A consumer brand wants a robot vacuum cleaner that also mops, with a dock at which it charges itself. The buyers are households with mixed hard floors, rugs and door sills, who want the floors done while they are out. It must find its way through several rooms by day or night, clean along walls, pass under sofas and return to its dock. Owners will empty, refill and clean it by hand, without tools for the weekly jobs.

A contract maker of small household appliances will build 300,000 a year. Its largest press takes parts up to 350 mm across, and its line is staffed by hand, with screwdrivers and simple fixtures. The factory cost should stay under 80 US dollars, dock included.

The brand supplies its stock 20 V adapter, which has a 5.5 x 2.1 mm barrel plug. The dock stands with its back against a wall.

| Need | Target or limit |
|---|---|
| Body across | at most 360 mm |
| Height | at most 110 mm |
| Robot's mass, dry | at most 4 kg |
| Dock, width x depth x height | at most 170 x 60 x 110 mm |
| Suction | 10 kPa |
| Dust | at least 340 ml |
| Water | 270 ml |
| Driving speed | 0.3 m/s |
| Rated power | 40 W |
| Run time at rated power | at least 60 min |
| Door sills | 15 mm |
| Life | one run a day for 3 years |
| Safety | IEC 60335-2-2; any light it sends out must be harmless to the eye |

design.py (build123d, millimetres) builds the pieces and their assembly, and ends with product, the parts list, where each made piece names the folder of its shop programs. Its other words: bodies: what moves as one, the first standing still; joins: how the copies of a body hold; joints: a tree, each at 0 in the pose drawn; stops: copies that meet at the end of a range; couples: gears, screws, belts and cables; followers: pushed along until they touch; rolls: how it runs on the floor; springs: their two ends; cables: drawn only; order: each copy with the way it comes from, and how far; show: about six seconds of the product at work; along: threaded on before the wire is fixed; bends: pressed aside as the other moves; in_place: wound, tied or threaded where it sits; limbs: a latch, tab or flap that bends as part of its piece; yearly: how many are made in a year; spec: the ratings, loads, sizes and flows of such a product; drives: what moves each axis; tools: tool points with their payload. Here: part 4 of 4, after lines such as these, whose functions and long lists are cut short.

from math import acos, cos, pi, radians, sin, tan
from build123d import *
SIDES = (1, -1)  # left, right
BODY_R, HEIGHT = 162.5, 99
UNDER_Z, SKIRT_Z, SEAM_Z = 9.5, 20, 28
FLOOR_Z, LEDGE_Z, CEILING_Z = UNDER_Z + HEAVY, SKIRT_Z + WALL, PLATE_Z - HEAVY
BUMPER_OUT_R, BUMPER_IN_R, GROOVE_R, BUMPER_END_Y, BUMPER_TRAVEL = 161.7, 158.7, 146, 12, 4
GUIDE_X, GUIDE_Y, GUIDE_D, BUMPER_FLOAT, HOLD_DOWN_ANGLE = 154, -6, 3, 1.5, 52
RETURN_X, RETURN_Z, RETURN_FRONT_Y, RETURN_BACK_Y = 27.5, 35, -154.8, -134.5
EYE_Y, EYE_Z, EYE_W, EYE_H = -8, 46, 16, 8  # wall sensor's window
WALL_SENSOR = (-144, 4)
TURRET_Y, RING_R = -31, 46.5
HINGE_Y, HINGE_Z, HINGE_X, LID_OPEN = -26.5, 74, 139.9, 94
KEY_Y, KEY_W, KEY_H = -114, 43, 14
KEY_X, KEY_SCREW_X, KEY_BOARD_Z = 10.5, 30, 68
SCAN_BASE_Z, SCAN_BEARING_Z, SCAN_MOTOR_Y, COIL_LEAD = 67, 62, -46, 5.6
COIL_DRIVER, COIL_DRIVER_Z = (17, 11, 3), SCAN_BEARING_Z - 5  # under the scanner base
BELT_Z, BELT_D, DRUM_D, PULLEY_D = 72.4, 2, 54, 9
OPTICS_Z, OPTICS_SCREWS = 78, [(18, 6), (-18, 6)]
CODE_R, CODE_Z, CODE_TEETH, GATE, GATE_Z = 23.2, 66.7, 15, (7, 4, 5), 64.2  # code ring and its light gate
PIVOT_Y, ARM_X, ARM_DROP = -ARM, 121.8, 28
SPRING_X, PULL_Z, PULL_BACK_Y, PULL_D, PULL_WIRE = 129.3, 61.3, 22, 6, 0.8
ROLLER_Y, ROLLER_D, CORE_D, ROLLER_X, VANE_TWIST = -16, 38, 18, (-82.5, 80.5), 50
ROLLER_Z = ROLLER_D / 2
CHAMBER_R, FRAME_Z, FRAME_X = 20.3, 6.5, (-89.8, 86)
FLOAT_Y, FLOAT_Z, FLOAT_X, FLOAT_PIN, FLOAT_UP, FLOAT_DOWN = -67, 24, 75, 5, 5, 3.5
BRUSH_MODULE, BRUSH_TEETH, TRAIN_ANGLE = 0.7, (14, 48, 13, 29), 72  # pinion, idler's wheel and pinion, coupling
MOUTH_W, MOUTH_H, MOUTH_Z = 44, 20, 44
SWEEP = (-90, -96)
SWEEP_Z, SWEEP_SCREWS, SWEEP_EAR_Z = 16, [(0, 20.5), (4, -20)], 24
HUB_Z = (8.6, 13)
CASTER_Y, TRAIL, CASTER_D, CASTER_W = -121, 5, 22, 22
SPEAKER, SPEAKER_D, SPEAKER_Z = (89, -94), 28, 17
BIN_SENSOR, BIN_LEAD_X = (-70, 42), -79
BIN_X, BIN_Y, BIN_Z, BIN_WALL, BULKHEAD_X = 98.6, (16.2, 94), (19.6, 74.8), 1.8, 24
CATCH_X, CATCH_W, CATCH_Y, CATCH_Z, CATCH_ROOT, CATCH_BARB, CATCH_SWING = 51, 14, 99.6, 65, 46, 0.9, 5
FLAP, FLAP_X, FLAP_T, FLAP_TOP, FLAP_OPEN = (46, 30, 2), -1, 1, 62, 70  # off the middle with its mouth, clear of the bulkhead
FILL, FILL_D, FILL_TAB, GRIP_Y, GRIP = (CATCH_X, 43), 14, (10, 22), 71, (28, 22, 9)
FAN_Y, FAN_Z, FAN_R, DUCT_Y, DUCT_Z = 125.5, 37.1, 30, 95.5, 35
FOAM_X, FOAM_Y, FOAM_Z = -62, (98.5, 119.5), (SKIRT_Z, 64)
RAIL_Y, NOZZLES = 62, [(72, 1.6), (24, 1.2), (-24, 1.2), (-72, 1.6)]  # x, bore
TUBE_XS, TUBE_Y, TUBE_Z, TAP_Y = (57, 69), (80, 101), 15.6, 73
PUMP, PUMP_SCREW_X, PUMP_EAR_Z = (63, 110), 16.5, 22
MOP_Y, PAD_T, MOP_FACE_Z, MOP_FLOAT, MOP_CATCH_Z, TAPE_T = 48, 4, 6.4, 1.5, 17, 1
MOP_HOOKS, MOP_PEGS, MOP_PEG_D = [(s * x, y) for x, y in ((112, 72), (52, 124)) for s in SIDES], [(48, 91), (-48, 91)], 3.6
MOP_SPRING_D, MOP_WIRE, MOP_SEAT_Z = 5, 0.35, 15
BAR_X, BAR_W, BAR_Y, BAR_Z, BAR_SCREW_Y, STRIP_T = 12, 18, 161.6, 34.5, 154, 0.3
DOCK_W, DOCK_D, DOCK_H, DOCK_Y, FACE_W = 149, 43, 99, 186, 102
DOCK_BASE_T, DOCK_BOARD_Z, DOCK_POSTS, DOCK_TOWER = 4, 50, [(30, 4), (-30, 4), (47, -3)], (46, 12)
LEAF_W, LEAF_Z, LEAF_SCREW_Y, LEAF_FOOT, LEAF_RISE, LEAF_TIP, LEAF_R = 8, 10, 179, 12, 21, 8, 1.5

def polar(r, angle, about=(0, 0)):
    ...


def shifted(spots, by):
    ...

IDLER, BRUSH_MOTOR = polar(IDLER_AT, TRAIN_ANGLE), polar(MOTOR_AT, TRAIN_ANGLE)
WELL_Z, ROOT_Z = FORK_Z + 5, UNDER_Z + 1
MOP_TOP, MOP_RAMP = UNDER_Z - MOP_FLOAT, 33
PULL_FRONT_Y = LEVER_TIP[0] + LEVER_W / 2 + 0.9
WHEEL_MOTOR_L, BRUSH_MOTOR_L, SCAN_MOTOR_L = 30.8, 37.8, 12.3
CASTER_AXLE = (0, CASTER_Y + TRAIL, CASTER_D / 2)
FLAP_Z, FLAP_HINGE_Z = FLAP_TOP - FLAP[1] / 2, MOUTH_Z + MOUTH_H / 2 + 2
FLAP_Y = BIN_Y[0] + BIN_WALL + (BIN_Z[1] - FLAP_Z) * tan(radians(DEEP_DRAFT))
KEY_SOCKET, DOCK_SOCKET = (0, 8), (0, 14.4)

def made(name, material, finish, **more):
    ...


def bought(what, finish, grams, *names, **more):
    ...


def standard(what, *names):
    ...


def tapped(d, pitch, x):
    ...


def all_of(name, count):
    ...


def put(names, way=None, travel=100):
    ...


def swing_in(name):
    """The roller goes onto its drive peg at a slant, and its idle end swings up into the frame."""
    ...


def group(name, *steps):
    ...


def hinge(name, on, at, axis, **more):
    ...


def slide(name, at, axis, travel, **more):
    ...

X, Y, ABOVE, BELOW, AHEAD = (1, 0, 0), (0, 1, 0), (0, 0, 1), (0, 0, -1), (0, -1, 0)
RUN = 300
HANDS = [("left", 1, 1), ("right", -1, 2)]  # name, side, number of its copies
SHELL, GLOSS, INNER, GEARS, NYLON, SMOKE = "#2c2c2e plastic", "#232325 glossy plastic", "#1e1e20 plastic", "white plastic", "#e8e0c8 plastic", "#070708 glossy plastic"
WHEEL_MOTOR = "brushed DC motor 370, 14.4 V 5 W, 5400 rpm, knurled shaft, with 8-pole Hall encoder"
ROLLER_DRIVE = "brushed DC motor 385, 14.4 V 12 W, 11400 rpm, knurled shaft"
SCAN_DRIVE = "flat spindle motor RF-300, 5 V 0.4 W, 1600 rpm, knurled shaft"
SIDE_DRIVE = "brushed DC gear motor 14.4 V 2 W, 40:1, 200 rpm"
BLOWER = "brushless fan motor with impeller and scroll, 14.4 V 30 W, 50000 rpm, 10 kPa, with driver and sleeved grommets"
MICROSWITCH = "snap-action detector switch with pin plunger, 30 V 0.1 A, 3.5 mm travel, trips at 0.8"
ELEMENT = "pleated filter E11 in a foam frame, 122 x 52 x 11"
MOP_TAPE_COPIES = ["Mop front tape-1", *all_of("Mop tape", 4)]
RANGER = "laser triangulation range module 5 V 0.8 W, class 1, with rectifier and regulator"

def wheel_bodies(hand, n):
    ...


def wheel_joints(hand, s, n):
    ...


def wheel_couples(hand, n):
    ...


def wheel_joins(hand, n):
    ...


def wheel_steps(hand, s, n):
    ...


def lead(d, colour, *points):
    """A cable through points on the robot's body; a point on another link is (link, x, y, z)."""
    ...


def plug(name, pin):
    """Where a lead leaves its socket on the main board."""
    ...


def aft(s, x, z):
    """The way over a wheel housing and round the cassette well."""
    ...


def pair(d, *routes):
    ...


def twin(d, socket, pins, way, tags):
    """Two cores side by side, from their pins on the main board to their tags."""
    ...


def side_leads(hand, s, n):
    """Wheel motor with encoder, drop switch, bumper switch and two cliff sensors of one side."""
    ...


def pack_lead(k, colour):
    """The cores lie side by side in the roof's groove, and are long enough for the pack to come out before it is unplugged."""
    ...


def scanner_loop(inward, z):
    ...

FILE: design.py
def harness():
    terminal = SCAN_BASE_Z - SCAN_MOTOR_L - 2
    motor_end, motor_y = FRAME_X[1] - BRUSH_MOTOR_L - 2.3, TURRET_Y + SCAN_MOTOR_Y
    roller_tags = [("brush frame", motor_end, *polar(9.2, TRAIN_ANGLE + a, shifted([BRUSH_MOTOR], (ROLLER_Y, ROLLER_Z))[0])) for a in (90, -90)]
    dock_lead = [(1, DOCK_Y + DOCK_SOCKET[1], DOCK_BOARD_Z - 0.3), (1, DOCK_Y + DOCK_SOCKET[1], 41), (8, DOCK_Y + 6, 22), (BAR_X, LEAF_SCREW_Y + 3.3, LEAF_Z + STRIP_T)]
    return [
        *side_leads(*HANDS[0]), *side_leads(*HANDS[1]),
        *[pack_lead(k, colour) for k, colour in enumerate(3 * ["black"] + ["white"] + 3 * ["red"], -3)],
        *pair(1.4, *[[*plug("roller", pin), (28 + 2 * pin, -59, 59.5), (31 + 2 * pin, -44, 60), (39 - 2 * pin, y, z), tag] for pin, y, z, tag in zip((1, 2), (-22, -8), (58, 55), roller_tags)]),
        *pair(1, *[[*plug("side brush", pin), (-66, -90 - pin, 59), (x + 6, -93, 59), (x, SWEEP[1] + 2, SWEEP_Z + 36)] for pin, x in ((1, SWEEP[0] + 10), (2, SWEEP[0] - 6))]),
        *pair(1, *[[*plug("speaker", pin), (64, -107 + pin, 58), (76, -102 + pin, 50), (86, -96, 34), (SPEAKER[0], SPEAKER[1] + 8 * pin - 12, SPEAKER_Z + 5)] for pin in (1, 2)]),
        # The leads of scanner, keys and rear receiver have service loops, so that they are plugged in with the top shell held 100 above the chassis.
        *pair(1, [*plug("scanner", 1), *scanner_loop(0, 58.5), (-17, motor_y - 1, terminal + 1), (-8.3, motor_y, terminal)],
              [*plug("scanner", 2), *scanner_loop(1.2, 58.5), (-16, -82, terminal), (1, -82, terminal), (8, motor_y - 1.2, terminal)]),
        lead(1.2, "blue", *plug("scanner", 6), *scanner_loop(3.4, 60.5), (-31, -62, 60), (-29, -42, 56), (-CODE_R - 1, TURRET_Y - 2, 57), (-CODE_R, TURRET_Y, GATE_Z)),
        lead(1.4, "violet", *plug("rear receiver", 2.5), (20, -72, 59), (58, -77, 60), *aft(1, 137.4, 58.5), (81, 105, 50), (76, 120, 48), (58, 131, 48), (42, 138, 54), (35, 132, 58), (34, 112, 58),
             (28, 101, 59), (21, 106, 60), (23, 124, 60), (18, 139, 60), (8, 141, 61), (6, 144, 61)),
        *twin(0.8, "scanner", (3, 4), [*scanner_loop(1.4, 60.2), (-28, -66, 59), (-23, -50, 58), (-14, -39, 53), (-7.5, -32.5, 53.5)], [(-COIL_LEAD, TURRET_Y - s, COIL_DRIVER_Z) for s in SIDES]),
        *pair(0.5, *[[(-COIL_LEAD, TURRET_Y - s * 0.45, z) for z in (COIL_DRIVER_Z + COIL_DRIVER[2], SCAN_BEARING_Z - 0.6)] for s in SIDES]),
        *pair(0.8, *[[("scanner", s * r, TURRET_Y, z) for r, z in ((7.2, SCAN_BEARING_Z + 6), (6.6, BELT_Z), (6, OPTICS_Z))] for s in SIDES]),
        *twin(1, "keys", (1, 5), [(10, -128, 58), (32, -127, 58), (46, -116, 58), (47, -94, 58), (37, -85, 58), (25, -92, 57), (12, -104, 55), (2, KEY_Y + KEY_SOCKET[1], 59)],
              [(s * 4, KEY_Y + KEY_SOCKET[1], KEY_BOARD_Z - 0.3) for s in SIDES]),
        *pair(1, *[[*plug("pump", pin), (25 + 2 * pin, -70, 59 + pin), (60, -72 - pin, 61.5), *aft(1, 133 + 1.3 * pin, 58.5), (77, 102 + pin, 57), (PUMP[0] + 17 - 7 * pin, 107, 59),
                    (PUMP[0] + 15 - 10 * pin, PUMP[1], 54)] for pin in (1, 2)]),
        *pair(1.4, *[[*plug("charge", pin), (66, -90 + pin, 59), *aft(1, 132.6 + 1.8 * pin, 56.4), (81, 104, 46 - pin), (73, 119, 41), (55, 131, 37), (41, 140, 35.5), *tail] for pin, tail in
                     ((1, [(30, 149, 35.6), (BAR_X + 6, BAR_SCREW_Y, BAR_Z + 0.8)]), (2, [(30, 147, 35), (16, 148.8, 35), (2, 149, 35.6), (-2.4, 151, 36.2), (6 - BAR_X, BAR_SCREW_Y - 1, BAR_Z + 0.8)]))]),
        *twin(1.2, "fan", (1, 2), [(-36, -69, 60), (-62, -71, 61.3), *aft(-1, 134.6, 59)[:-1], (-93, 100.2, 53), (-80, 105, 55), (-75, 120, 58), (-60, 127, 59), (-43, 130, 60), (-25, 133, 69)],
              [(-5, FAN_Y + 8 - s, FAN_Z + 32.6) for s in SIDES]),
        lead(1.4, "green", *plug("wall and bin", 3.5), (-65, -108, 61), (-78, -84, 60.5), *aft(-1, 134.4, 56.4), (-82, 104, 40), (BIN_LEAD_X + 1.5, 104, 25), (BIN_LEAD_X + 0.5, 94, 15.6),
             (BIN_LEAD_X, 62, 15.5), (BIN_SENSOR[0] - 3, BIN_SENSOR[1] + 7, 15.5)),
        lead(1.4, "orange", *plug("wall and bin", 1.5), (-63, -110, 60.6), (-76, -83, 61), *aft(-1, 136.6, 56.6)[:3], (-137, -30, 57), (-139.5, -15, 56), (WALL_SENSOR[0] + 2, EYE_Y, EYE_Z + 4)),
        *pair(1.4, *[[("dock", s * x, y, z) for x, y, z in dock_lead] for s in SIDES]),
    ]


product = {
    "name": "Robot vacuum and mop with charging dock",
    "yearly": 300000,
    "pieces": {
        **made("Chassis", "PC-ABS V0", INNER), **made("Battery cover", "PC-ABS V0", INNER), **made("Top shell", "PC-ABS V0", SHELL), **made("Deck", "PC-ABS", GLOSS), **made("Lid", "PC-ABS", GLOSS),
        **made("Key mat", "silicone", "#2c2c2e rubber"), **made("Bumper", "PC-ABS", SHELL), **made("Bumper strip", "PC-ABS", SHELL),
        **made("Front window", "PC", SMOKE), **made("Side window", "PC", SMOKE), **made("Bumper spring", "stainless steel 304", "stainless steel"),
        **made("Turret guard", "PC-ABS", SHELL), **made("Scanner base", "ABS", INNER), **made("Scanner rotor", "ABS", INNER), **made("Scanner head", "ABS", INNER),
        **made("Scanner pulley", "acetal (POM)", GEARS),
        **made("Left wheel housing", "PC-ABS", INNER), **made("Right wheel housing", "PC-ABS", INNER), **made("Left gearbox", "PA6-GF30", "dark grey plastic"), **made("Right gearbox", "PA6-GF30", "dark grey plastic"),
        **made("Gearbox cover", "PA6-GF30", "dark grey plastic"), **made("Wheel pinion", "acetal (POM)", GEARS), **made("Cluster gear", "PA6", NYLON),
        **made("Last cluster gear", "acetal (POM)", GEARS), **made("Output gear", "PA6", NYLON),
        **made("Axle", "stainless steel 304", "stainless steel"), **made("Wheel", "acetal (POM)", INNER), **made("Tyre", "TPU", "black rubber"), **made("Wheel spring", "spring steel", "steel"),
        **made("Caster fork", "acetal (POM)", SHELL), **made("Caster roller", "PA6", "black plastic"), **made("Caster stem", "stainless steel 304", "stainless steel"),
        **made("Brush frame", "PC-ABS", "dark grey plastic"), **made("Comb", "PC-ABS", "grey plastic"), **made("Brush guard", "PC-ABS", SHELL), **made("Guard lip", "rubber EPDM", "black rubber"),
        **made("Pivot cap", "acetal (POM)", "grey plastic"), **made("Gear case", "PA6-GF30", "dark grey plastic"), **made("Gear cover", "PA6-GF30", "dark grey plastic"),
        **made("Brush pinion", "acetal (POM)", GEARS), **made("Idler gear", "PA6", NYLON), **made("Roller coupling", "acetal (POM)", GEARS),
        **made("Roller core", "PA6", "grey plastic"), **made("Roller vanes", "TPE", "#d8502a rubber"), **made("Roller plug", "PA6", "grey plastic"),
        **made("Felt washer", "felt", "grey felt"), **made("End cap", "ABS", "grey plastic"), **made("Suction boot", "TPE", "black rubber"), **made("Boot flange", "ABS", INNER),
        **made("Side brush hub", "PA6", SHELL), **made("Side brush arms", "TPE", "#9a9a9a rubber"),
        **made("Cassette tub", "ABS", "clear"), **made("Bin door", "ABS", "clear"), **made("Tank lid", "ABS", "clear"),  # the clear grade, MABS
        **made("Door gasket", "foam", "dark grey foam"), **made("Tank plug", "silicone", "grey rubber"), **made("Bin flap", "rubber EPDM", "black rubber"),
        **made("Fan duct", "ABS", INNER), **made("Bin gasket", "foam", "dark grey foam"), **made("Fan gasket", "foam", "dark grey foam"),
        **made("Exhaust foam", "foam", "dark grey foam"),  # open-pored, where the gaskets are closed-pored
        **made("Outlet rail", "ABS", INNER), **made("Mop plate", "PC-ABS", "#c4c4c6 plastic"), **made("Mop pad", "fabric", "#d6d6d8 fabric"), **made("Mop spring", "stainless steel 304", "stainless steel"),
        **made("Caster weight", "steel DC01", "zinc steel"), **made("Charging bar", "brass C260", "nickel"), **made("Dock contact", "phosphor bronze", "nickel", flexible=True),
        **made("Dock base", "PC-ABS V0", INNER), **made("Dock shell", "PC-ABS V0", GLOSS), **made("Dock face", "PC", SMOKE), **made("Beacon hood", "PC-ABS V0", INNER),
        **made("Main board", "FR4", "green"), **made("Key board", "FR4", "green"), **made("Dock board", "FR4", "green"),
        **standard("TAPPING 2.9x9.5", "Shell screw", "Turret screw", "Housing screw", "Pivot screw", "Gearmotor screw", "Duct screw", "Fan screw", "Pump screw", "Board screw", "Wall sensor screw",
                   "Dock board screw", "Hood screw", "Dock screw"),
        **standard("TAPPING 2.2x6.5", "Deck screw", "Key board screw", "Optics screw", "Gearbox screw", "Case screw", "Gear cover screw", "Battery cover screw", "Bar screw", "Contact screw",
                   "Receiver screw"),
        **standard("TAPPING 2.9x13", "Weight screw"), **standard("TAPPING 2.2x13", "Strip screw"), **standard("TAPPING 1.8x10", "Switch screw"),
        # The machine screws have a thread-locking patch
        **standard("ISO7045 M2x4", "Scanner motor screw", "Wheel motor screw"), **standard("ISO7045 M2x6", "Side brush screw"), **standard("ISO7045 M2.5x4", "Roller motor screw"),
        **standard("ISO2338 2x12", "Idler pin"), **standard("ISO2338 2x14", "Gear pin"), **standard("FOOT 8x2.2", "Dock foot"),
        **standard("DIN6799 3.2", "Caster clip"), **standard("MAGNET 6x3", "Bin magnet", "Lid magnet"),
        **standard("BEARING 6804", "Scanner bearing outer", "Scanner bearing inner"), **standard("BEARING 688", "Roller bearing outer", "Roller bearing inner"),
        **bought("half-length grooved pin ISO 8745 2 x 12", "steel", 0.3, "Hinge pin", material="steel"), **bought("stainless parallel pin 3 x 26", "stainless steel", 1.4, "Caster pin", material="stainless steel"),
        **bought("sintered bronze bush 4 x 8 x 8", "bronze", 2, "Axle bush", material="sintered bronze"), **bought("sintered bronze bush 4 x 8 x 4", "bronze", 1, "Roller bush", material="sintered bronze"),
        **bought(WHEEL_MOTOR, "zinc steel", 51, "Wheel motor", material="steel", threads=tapped(2, 0.4, 8.5)), **bought(WHEEL_MOTOR, "steel", 1, "Wheel motor shaft", material="steel"),
        **bought(WHEEL_MOTOR, "green plastic", 1.5, "Encoder board"), **bought(WHEEL_MOTOR, "dark grey plastic", 1, "Encoder magnet"),
        **bought(ROLLER_DRIVE, "zinc steel", 75, "Roller motor", material="steel", threads=tapped(2.5, 0.45, 8)), **bought(ROLLER_DRIVE, "steel", 1.5, "Roller motor shaft", material="steel"),
        **bought(SCAN_DRIVE, "zinc steel", 22, "Scanner motor", material="steel", threads=tapped(2, 0.4, 8.5)), **bought(SCAN_DRIVE, "steel", 0.4, "Scanner motor shaft", material="steel"),
        **bought(SIDE_DRIVE, "white plastic", 58, "Side gearmotor"),
        **bought(SIDE_DRIVE, "grey plastic", 2, "Side gearmotor shaft", threads=[{"male": False, "d": 2, "pitch": 0.4, "from": [0, 0, HUB_Z[0] + 3], "to": [0, 0, SWEEP_Z + 2]}]),
        **bought(BLOWER, "black plastic", 140, "Fan"), **bought(BLOWER, "grey plastic", 20, "Impeller"), **bought(BLOWER, "black rubber", 0.2, "Fan grommet", material="rubber"),
        **bought(BLOWER, "zinc steel", 0.1, "Grommet sleeve", material="steel"),
        **bought(MICROSWITCH, "black plastic", 0.5, "Switch", material="pbt"), **bought(MICROSWITCH, "red plastic", 0.01, "Switch plunger", material="pbt"),
        **bought(RANGER, "black plastic", 22, "Range module"), **bought(RANGER, "#1d6a80 glossy plastic", 0.2, "Lens"),
        **bought("transmitter coil 5 V 1 W", "copper", 3, "Fixed coil"), **bought("receiver coil 5 V 1 W with data LED", "copper", 3, "Turning coil"),
        **bought("wireless power transmitter module 5 V 1 W, 17 x 11, with oscillator, switch, tuning capacitor and photodiode", "green plastic", 1, "Coil driver"),
        **bought("slotted optical switch 5 V, 2.6 mm gap, with leads", "black plastic", 0.3, "Light gate"),
        **bought("elastic scanner belt, 2 mm cord, stretched by a tenth to 207 round", "black rubber", 0.8, "Belt", material="rubber"),
        **bought("nylon bristle strip, 159 long", "#202020 plastic", 2.5, "Bristle strip", material="nylon"),
        **bought("nylon bristle tuft, 50 long, fanned to 10", "#c8c8c8 plastic", 0.3, "Long tuft", material="nylon", flexible=True),
        **bought("nylon bristle tuft, 48 long, fanned to 14", "#8c8c8c plastic", 0.3, "Short tuft", material="nylon", flexible=True),
        **bought(ELEMENT, "white fabric", 14, "Filter", material="fabric"), **bought(ELEMENT, "dark grey foam", 2, "Filter frame", material="foam"),
        **bought("silicone duckbill check valve 8 mm, opens at 2 kPa", "red rubber", 0.3, "Tank valve", material="silicone"),
        **bought("diaphragm water pump 5 V 1 W, 40 ml/min", "white plastic", 32, "Pump"), **bought("silicone tube 3 x 5", "white rubber", 0.3, "Water tube", material="silicone", tube=5),
        **bought("hook and loop tape 30 x 14", "white fabric", 0.3, "Mop tape", material="fabric"), **bought("hook and loop tape 290 x 8", "white fabric", 1.5, "Mop front tape", material="fabric"),
        **bought("lithium-ion battery pack 4 x 18650, 14.4 V 3200 mAh, with protection board and thermistor", "#2a62c8 plastic", 210, "Battery"),
        **bought("infrared cliff sensor 3.3 V, snap-in", "#301018 plastic", 2, "Cliff sensor", material="PC"), **bought("infrared wall sensor 3.3 V", "#301018 plastic", 2, "Wall sensor"),
        **bought("twin infrared beacon receiver 3.3 V, 38 kHz, with divider", "#301018 plastic", 3, "Rear receiver"),
        **bought("Hall sensor module 3.3 V", "green plastic", 1, "Bin sensor"), **bought("mylar voice speaker 28 mm, 8 ohm 1 W", "steel", 6, "Speaker"),
    },
    "bodies": {
        "body": ["Chassis-1"], **wheel_bodies("left", 1), **wheel_bodies("right", 2),
        "caster swivel": ["Caster fork-1", "Caster stem-1", "Caster clip-1", "Caster pin-1"], "caster roller": ["Caster roller-1"],
        "brush frame": ["Brush frame-1", "Comb-1", "Brush guard-1", "Guard lip-1", "Gear case-1", "Gear cover-1", "Roller motor-1", "Idler pin-1", "Roller bearing outer-1", "End cap-1", "Roller bush-1",
                        *all_of("Case screw", 2), *all_of("Gear cover screw", 2), *all_of("Roller motor screw", 2)],
        "roller": ["Roller core-1", "Roller vanes-1", "Roller plug-1", "Roller coupling-1", "Roller bearing inner-1", *all_of("Bristle strip", 2), *all_of("Felt washer", 2)],
        "roller idler": ["Idler gear-1"], "roller rotor": ["Roller motor shaft-1", "Brush pinion-1"],
        "side brush": ["Side gearmotor shaft-1", "Side brush hub-1", "Side brush arms-1", "Long tuft-1", "Short tuft-1", "Side brush screw-1"],
        "scanner": ["Scanner rotor-1", "Scanner head-1", "Scanner bearing inner-1", "Range module-1", "Turning coil-1", *all_of("Lens", 2), *all_of("Optics screw", 2)],
        "scanner rotor": ["Scanner motor shaft-1", "Scanner pulley-1"], "fan": ["Impeller-1"],
        "bumper": ["Bumper-1", "Bumper strip-1", "Front window-1", "Side window-1", *all_of("Strip screw", 6)], "lid": ["Lid-1", "Lid magnet-2"],
        "cassette": ["Cassette tub-1", "Bin door-1", "Door gasket-1", "Tank lid-1", "Tank plug-1", "Tank valve-1", "Filter-1", "Filter frame-1", "Bin magnet-1"], "flap": ["Bin flap-1"],
        "mop": ["Mop plate-1", "Mop pad-1", *MOP_TAPE_COPIES],
        "dock": ["Dock base-1", "Dock shell-1", "Dock face-1", "Dock board-1", "Beacon hood-1", *all_of("Dock board screw", 3), *all_of("Dock foot", 4),
                 *[name for kind in ("Dock contact", "Contact screw", "Hood screw", "Dock screw") for name in all_of(kind, 2)]],
    },
    "joins": [
        *wheel_joins("left", 1), *wheel_joins("right", 2),
        *[[name, "Chassis-1", "snap"] for name in all_of("Cliff sensor", 4)], ["Lid magnet-1", "Top shell-1", "glue"], ["Lid magnet-2", "Lid-1", "glue"],
        *[[name, "Top shell-1", "press"] for name in all_of("Hinge pin", 2)], ["Front window-1", "Bumper-1", "weld"], ["Side window-1", "Bumper-1", "weld"],
        ["Scanner bearing outer-1", "Scanner base-1", "glue"], ["Scanner rotor-1", "Scanner bearing inner-1", "glue"], ["Scanner head-1", "Scanner rotor-1", "glue"], ["Coil driver-1", "Scanner base-1", "glue"],
        ["Fixed coil-1", "Scanner base-1", "glue"], ["Light gate-1", "Scanner base-1", "glue"], ["Turning coil-1", "Scanner rotor-1", "glue"], ["Scanner pulley-1", "Scanner motor shaft-1", "press"],
        ["Caster stem-1", "Caster fork-1", "press"], ["Caster pin-1", "Caster fork-1", "snap"], ["Caster clip-1", "Caster stem-1", "snap"],
        ["Comb-1", "Brush frame-1", "weld"], ["Brush guard-1", "Brush frame-1", "snap"], ["Guard lip-1", "Brush guard-1", "glue"], ["Suction boot-1", "Boot flange-1", "glue"],
        ["Idler pin-1", "Gear case-1", "press"], ["Idler pin-1", "Gear cover-1", "press"], ["Roller bearing outer-1", "Gear case-1", "glue"], ["Roller coupling-1", "Roller bearing inner-1", "press"],
        ["Brush pinion-1", "Roller motor shaft-1", "press"], ["Roller bush-1", "End cap-1", "press"], ["Roller plug-1", "Roller core-1", "weld"], ["Roller vanes-1", "Roller core-1", "overmould"],
        *[[name, "Roller vanes-1", "glue"] for name in all_of("Bristle strip", 2)],
        *[["Side brush arms-1", name, "overmould"] for name in ("Side brush hub-1", "Long tuft-1", "Short tuft-1")],
        ["Tank lid-1", "Cassette tub-1", "weld"], ["Bin door-1", "Cassette tub-1", "snap"], ["Tank plug-1", "Tank lid-1", "press"], ["Tank valve-1", "Cassette tub-1", "press"],
        ["Bin flap-1", "Cassette tub-1", "glue"], ["Bin magnet-1", "Cassette tub-1", "glue"], ["Bin sensor-1", "Chassis-1", "glue"], ["Speaker-1", "Chassis-1", "glue"], ["Outlet rail-1", "Chassis-1", "weld"],
        ["Fan duct-1", "Chassis-1", "glue"],  # a bead of sealant
        ["Door gasket-1", "Bin door-1", "glue"], ["Bin gasket-1", "Fan duct-1", "glue"], ["Fan gasket-1", "Fan duct-1", "glue"], ["Exhaust foam-1", "Chassis-1", "glue"],
        *[[name, end, "press"] for name in all_of("Water tube", 2) for end in ("Outlet rail-1", "Pump-1")],
        *[[name, "Mop plate-1", "glue"] for name in MOP_TAPE_COPIES], *[[name, "Dock base-1", "glue"] for name in all_of("Dock foot", 4)],
        *[[name, "Mop pad-1", "sew"] for name in MOP_TAPE_COPIES],
    ],
    "joints": [
        *wheel_joints(*HANDS[0]), *wheel_joints(*HANDS[1]),
        hinge("caster swivel", "body", (0, CASTER_Y, WELL_Z), ABOVE), hinge("caster roller", "caster swivel", CASTER_AXLE, X),
        hinge("brush frame", "body", (0, FLOAT_Y, FLOAT_Z), X, range=[-FLOAT_DOWN, FLOAT_UP], lifted=True, holds_by="load"),  # its weight keeps it on the floor, which lifts it
        *[hinge(name, "brush frame", (FRAME_X[1], ROLLER_Y + y, ROLLER_Z + z), X) for name, (y, z) in (("roller", (0, 0)), ("roller idler", IDLER), ("roller rotor", BRUSH_MOTOR))],
        hinge("side brush", "body", (*SWEEP, SWEEP_Z), ABOVE), hinge("fan", "body", (0, FAN_Y, FAN_Z), BELOW),
        hinge("scanner", "body", (0, TURRET_Y, SCAN_BASE_Z), ABOVE), hinge("scanner rotor", "body", (0, TURRET_Y + SCAN_MOTOR_Y, SCAN_BASE_Z), ABOVE),
        slide("bumper", (0, GUIDE_Y, LEDGE_Z), Y, BUMPER_TRAVEL),  # it also rocks and floats 1.5 to each side
        hinge("lid", "body", (0, HINGE_Y, HINGE_Z), X, range=[0, LID_OPEN], holds_by="hand"),
        slide("cassette", (0, sum(BIN_Y) / 2, BIN_Z[0]), ABOVE, 65, comes_out=True, holds_by="hand", after={"lid": LID_OPEN, "catch": CATCH_SWING}),
        hinge("flap", "cassette", (0, FLAP_Y, FLAP_HINGE_Z), X, range=[0, FLAP_OPEN], flexes="Bin flap-1", holds_by="load"),
        {**slide("mop", (0, MOP_PEGS[0][1], MOP_FACE_Z), ABOVE, MOP_FLOAT, lifted=True, holds_by="load"), "range": [-MOP_FLOAT, MOP_FLOAT]},  # its springs press it on the floor
        slide("dock", (0, BAR_Y, SEAM_Z), Y, RUN, loose=True),
    ],
    "limbs": [
        {"name": "catch", "of": "Cassette tub-1", "box": [[CATCH_X - CATCH_W / 2 - 1, CATCH_Y - 3, CATCH_ROOT + 1], [CATCH_X + CATCH_W / 2 + 1, CATCH_Y + 2, BIN_Z[1] + 1]],
         "at": [CATCH_X, CATCH_Y - 1.2, CATCH_ROOT], "axis": list(X), "range": [0, CATCH_SWING]},
        *[{"name": f"mop hook {n}", "of": "Mop plate-1", "box": [[x - 6, y - 2, MOP_TOP], [x + 6, y + 1.5, MOP_CATCH_Z + 7]], "at": [x, y - 0.7, MOP_FACE_Z], "axis": list(X), "range": [0, 4]}
          for n, (x, y) in enumerate(MOP_HOOKS, 1)],
    ],
    "stops": [
        *[{"joint": f"{hand} arm", "at": at, "between": [f"{hand.title()} gearbox-1", f"{hand.title()} wheel housing-1"]} for hand, _, _ in HANDS for at in (0, ARM_DROP)],
        *[{"joint": "bumper", "at": at, "between": ["Bumper strip-1", "Chassis-1"]} for at in (0, BUMPER_TRAVEL)],
        {"joint": "brush frame", "at": -FLOAT_DOWN, "between": ["Brush frame-1", "Chassis-1"]}, {"joint": "brush frame", "at": FLOAT_UP, "between": ["Gear case-1", "Top shell-1"]},
        {"joint": "lid", "at": 0, "between": ["Lid-1", "Top shell-1"]}, *[{"joint": "lid", "at": LID_OPEN, "between": ["Lid-1", name]} for name in ("Top shell-1", "Deck-1")],
        {"joint": "cassette", "at": 0, "between": ["Cassette tub-1", "Chassis-1"]},
        {"joint": "mop", "at": -MOP_FLOAT, "between": ["mop hook 1", "Chassis-1"]}, {"joint": "mop", "at": MOP_FLOAT, "between": ["Mop plate-1", "Chassis-1"]},
    ],
    "couples": [
        *wheel_couples("left", 1), *wheel_couples("right", 2),
        {"follows": "roller idler", "drive": "roller", "ratio": -BRUSH_TEETH[3] / BRUSH_TEETH[2], "between": ["Idler gear-1", "Roller coupling-1"]},
        {"follows": "roller rotor", "drive": "roller idler", "ratio": -BRUSH_TEETH[1] / BRUSH_TEETH[0], "between": ["Brush pinion-1", "Idler gear-1"]},
        {"follows": "scanner rotor", "drive": "scanner", "between": ["Scanner pulley-1", "Scanner rotor-1"], "belt": "Belt-1"},
    ],
    "followers": [
        *[{"joint": f"{hand} drop switch", "between": [f"Switch plunger-{n}", f"{hand.title()} gearbox-1"], "toward": -1} for hand, _, n in HANDS],
        *[{"joint": f"{hand} bump switch", "between": [f"Switch plunger-{n + 2}", "Bumper-1"], "toward": -1} for hand, _, n in HANDS],
    ],
    "bends": [["Suction boot-1", "Cassette tub-1"], ["Suction boot-1", "Brush frame-1"]],  # the boot's cuff is bonded to the frame and goes with it
    "springs": [
        *[{"copy": f"Wheel spring-{n}", "from": [f"{hand} arm", [s * SPRING_X, PULL_FRONT_Y, PULL_Z]], "to": ["body", [s * SPRING_X, PULL_BACK_Y, PULL_Z]]} for hand, s, n in HANDS],
        *[{"copy": f"Bumper spring-{n}", "from": ["bumper", [s * RETURN_X, RETURN_FRONT_Y, RETURN_Z]], "to": ["body", [s * RETURN_X, RETURN_BACK_Y, RETURN_Z]]} for _, s, n in HANDS],
        *[{"copy": f"Mop spring-{n}", "from": ["mop", [*spot, MOP_FACE_Z]], "to": ["body", [*spot, MOP_SEAT_Z]]} for n, spot in enumerate(MOP_PEGS, 1)],
    ],
    # Wheels: 3.9 mN m x 53.5 x 0.73. Roller: 8 mN m x 7.65 x 0.81. Scanner: 0.6 mN m x 5 x 0.9.
    "drives": [
        *[{"joint": f"{hand} wheel", "by": [f"Wheel motor-{n}", f"Wheel motor shaft-{n}"], "rated": 0.15, "peak": 0.5, "speed": 490} for hand, _, n in HANDS],
        {"joint": "roller", "by": ["Roller motor-1", "Roller motor shaft-1"], "rated": 0.05, "peak": 0.15, "speed": 7500},
        {"joint": "side brush", "by": ["Side gearmotor-1", "Side gearmotor shaft-1"], "rated": 0.03, "peak": 0.08, "speed": 1200},
        {"joint": "scanner", "by": ["Scanner motor-1", "Scanner motor shaft-1"], "rated": 0.0027, "peak": 0.01, "speed": 1800},
        {"joint": "fan", "by": ["Fan-1", "Impeller-1"], "rated": 0.0048, "peak": 0.0072, "speed": 300000},
    ],
    "tools": [{"on": "Cassette tub-1", "at": [FILL[0], sum(BIN_Y) / 2, sum(BIN_Z) / 2], "payload_kg": 0.27}],
    "rolls": {"along": [0, -1, 0], "wheels": [["left wheel", "Tyre-1"], ["right wheel", "Tyre-2"], ["caster roller", "Caster roller-1"]]},
    # Rails: CELLS 14.4 V, 8 A fused, from the pack on three cores each way; VBAT, from CELLS through the main switch, which the CLEAN key closes and the processor holds;
    #        VDOCK 20 V 1.2 A, from the dock through the charging bars to a BQ24610, which charges by itself, a flat pack too (16.76 V, 1 A);
    #        +5V 2 A, step-down from VBAT or VDOCK; +3V3 0.8 A, regulator from +5V; V_SCAN, from +5V through a switch.
    # Wheel motors: a DRV8870 each on VBAT, limited to 0.53 A, which is their peak torque; the encoder's ribbon ends in the same plug.
    # Roller motor (2 A) and side gearmotor (0.3 A): low-side switches on VBAT, each with a shunt by which the processor finds a stall. Pump: low-side switch on +5V.
    # Scanner motor: low-side switch on V_SCAN. Light gate: V_SCAN, to a timer input.
    # Coil driver: V_SCAN and a serial line to the Linux module; it drives the fixed coil with alternating current, and the turning coil feeds the range module's rectifier.
    # Fan: VBAT 2.1 A, with PWM and speed lines to its own driver. Speaker: amplifier on +5V.
    # Cliff, wall, bin and bumper sensors, beacon receivers and the keys: +3V3, to processor inputs. A key, a cliff or a dropped wheel stops all drives.
    "cables": harness(),
    "order": [
        put("Chassis-1"), put(all_of("Cliff sensor", 4), ABOVE), *[put([f"Switch-{n}", f"Switch plunger-{n}"], ABOVE) for n in range(1, 5)], put(all_of("Switch screw", 4), ABOVE),
        put(["Speaker-1", "Bin sensor-1", "Wall sensor-1", *all_of("Charging bar", 2)], ABOVE), put(["Wall sensor screw-1", *all_of("Bar screw", 2)], ABOVE),
        group("water", put("Outlet rail-1"), put(all_of("Water tube", 2), Y, 20), put("Pump-1", Y, 20)), put("@water", ABOVE), put(all_of("Pump screw", 2), ABOVE),
        group("caster roller", put("Caster roller-1"), put("Caster pin-1", X, 30)),
        group("caster", put("Caster fork-1"), put("Caster stem-1", BELOW, 45), put("@caster roller", BELOW, 30)),
        put("@caster", BELOW, 50), put("Caster clip-1", AHEAD, 12),
        group("end cap", put("End cap-1"), put("Roller bush-1", X, 10)),
        group("roller", put("Roller core-1"), put("Roller vanes-1", X, 170), put("Bristle strip-1", ABOVE, 30), put("Bristle strip-2", BELOW, 30), put("Roller plug-1", (-1, 0, 0), 20),
              put("Felt washer-2", (-1, 0, 0), 20), put("@end cap", (-1, 0, 0), 20)),
        group("roller drive", put("Gear case-1"), put(["Roller bearing outer-1", "Roller bearing inner-1"], X, 20), put(["Roller motor-1", "Roller motor shaft-1"], (-1, 0, 0), 20),
              put([*all_of("Roller motor screw", 2), "Idler pin-1", "Roller coupling-1"], X, 30), put("Idler gear-1", X, 20), put("Brush pinion-1", X, 20), put("Gear cover-1", X, 20),
              put(all_of("Gear cover screw", 2), X, 20), put("Felt washer-1", (-1, 0, 0), 20)),
        group("guard", put("Brush guard-1"), put("Guard lip-1", BELOW, 10)),
        group("boot", put("Boot flange-1"), put("Suction boot-1", AHEAD, 20)),
        group("brush", put("Brush frame-1"), put("@roller drive", X, 60), put(all_of("Case screw", 2), X, 30), swing_in("@roller"), put("Comb-1", BELOW, 20), put("@boot", Y, 20),
              put("@guard", BELOW, 30)),
        put("@brush", ABOVE), put(all_of("Pivot cap", 2), ABOVE), put(all_of("Pivot screw", 2), ABOVE),
        *wheel_steps(*HANDS[0]), *wheel_steps(*HANDS[1]),
        put(["Side gearmotor-1", "Side gearmotor shaft-1"], ABOVE), put(all_of("Gearmotor screw", 2), ABOVE),
        group("duct", put("Fan duct-1"), put("Bin gasket-1", AHEAD, 10), put("Fan gasket-1", ABOVE, 10)), put("@duct", ABOVE), put(all_of("Duct screw", 2), ABOVE),
        put(["Fan-1", "Impeller-1", *all_of("Fan grommet", 3), *all_of("Grommet sleeve", 3)], ABOVE), put(all_of("Fan screw", 3), ABOVE), put("Exhaust foam-1", ABOVE),
        put("Caster weight-1", ABOVE), put("Caster weight-2", ABOVE), put(all_of("Weight screw", 4), ABOVE),
        put(all_of("Bumper spring", 2), ABOVE), put("Main board-1", ABOVE), put(all_of("Board screw", 4), ABOVE),
        group("scanner head", put("Scanner rotor-1"), put("Turning coil-1", ABOVE, 20), put(["Range module-1", *all_of("Lens", 2)], ABOVE, 20), put(all_of("Optics screw", 2), ABOVE, 20)),
        group("scanner", put("Scanner base-1"), put(["Fixed coil-1", "Light gate-1"], ABOVE, 20), put(["Scanner bearing outer-1", "Scanner bearing inner-1"], ABOVE, 20),
              put("Coil driver-1", BELOW, 20), put(["Scanner motor-1", "Scanner motor shaft-1"], BELOW, 20), put(all_of("Scanner motor screw", 2), ABOVE, 20), put("Scanner pulley-1", ABOVE, 20),
              put("@scanner head", ABOVE, 20), {"put": ["Belt-1"], "in_place": "wound"}, put("Scanner head-1", ABOVE, 30)),
        group("top", put("Top shell-1"), put("Turret guard-1", ABOVE, 20), put("@scanner", BELOW), put(all_of("Turret screw", 4), BELOW), put("Deck-1", ABOVE, 30), put(all_of("Deck screw", 4), BELOW),
              put("Key mat-1", BELOW), put("Key board-1", BELOW), put(all_of("Key board screw", 2), BELOW), put("Lid magnet-1", ABOVE, 20),
              {"put": ["Rear receiver-1"], "path": [[0, -6, 0], [0, 0, -50]]}, put(all_of("Receiver screw", 2), BELOW)),
        put("@top", ABOVE), put(all_of("Shell screw", 6), BELOW),
        group("door", put("Bin door-1"), put("Door gasket-1", BELOW, 20)),
        group("cassette", put("Cassette tub-1"), put(["Tank valve-1", "Bin magnet-1"], BELOW, 10), {"put": ["Bin flap-1"], "path": [[0, 5, 0], [0, 0, 50]]},
              put("Tank lid-1", ABOVE, 10), put("Tank plug-1", ABOVE, 10),
              put(["Filter-1", "Filter frame-1"], ABOVE, 60), put("@door", ABOVE, 20)),
        put("@cassette", ABOVE), group("lid", put("Lid-1"), put("Lid magnet-2", BELOW, 10)), put("@lid", ABOVE, 30), put("Hinge pin-1", X, 30), put("Hinge pin-2", (-1, 0, 0), 30),
        group("bumper", put("Bumper-1"), put("Front window-1", Y, 20), put("Side window-1", X, 20)), put("@bumper", AHEAD, 180), put("Bumper strip-1", BELOW, 40), put(all_of("Strip screw", 6), BELOW, 40),
        put("Battery-1", BELOW, 40), put("Battery cover-1", BELOW, 20), put(all_of("Battery cover screw", 4), BELOW, 20),
        group("side brush", put(["Side brush hub-1", "Long tuft-1", "Short tuft-1"]), put("Side brush arms-1", ABOVE, 20)), put("@side brush", BELOW, 20), put("Side brush screw-1", BELOW, 20),
        group("mop", put("Mop plate-1"), put(all_of("Mop spring", 2), ABOVE, 20), put(MOP_TAPE_COPIES, BELOW, 10), put("Mop pad-1", BELOW, 10)), put("@mop", BELOW, 30),
        group("beacons", put("Dock board-1"), put("Beacon hood-1", ABOVE, 20), put(all_of("Hood screw", 2), BELOW, 20)),
        group("dock", put("Dock base-1"), put(all_of("Dock contact", 2), ABOVE), put(all_of("Contact screw", 2), ABOVE), put("@beacons", ABOVE), put(all_of("Dock board screw", 3), ABOVE),
              put("Dock face-1", AHEAD, 20), put("Dock shell-1", ABOVE, 110), put(all_of("Dock screw", 2), BELOW), put(all_of("Dock foot", 4), BELOW, 10)),
        put("@dock", Y, 50),
    ],
    "show": [
        {"move": {"scanner": 360, "fan": 1440, "flap": FLAP_OPEN}, "seconds": 1},
        {"move": {"roll": RUN, "dock": RUN, "scanner": 1440, "fan": 5760, "roller": 2160, "side brush": 1080}, "seconds": 2.5, "steady": True},
        {"move": {"bumper": BUMPER_TRAVEL}, "seconds": 0.3},
        {"move": {"bumper": 0, "roll": 0, "dock": 0, "scanner": 2160}, "seconds": 1.5},
        {"move": {"lid": LID_OPEN, "flap": 0}, "seconds": 0.8},
        {"move": {"catch": CATCH_SWING}, "seconds": 0.2},
        {"move": {"cassette": 60}, "seconds": 0.8},
    ],
    "spec": {"grams": 3480, "size": [2 * BODY_R, None, HEIGHT], "volts": 14.4, "watts": 40,
             "flows": [{"of": "water", "bar": 0.2, "in": [TUBE_XS[1], TAP_Y, BIN_Z[0] + BIN_WALL], "out": [NOZZLES[0][0], RAIL_Y, UNDER_Z + 1], "bore": 1},
                       {"of": "air", "bar": 0.1, "in": [0, ROLLER_Y + 8, MOUTH_Z - 6], "out": [FOAM_X + 10, sum(FOAM_Y) / 2, FAN_Z + 9], "open": {"flap": FLAP_OPEN}, "bore": 10}]},
}
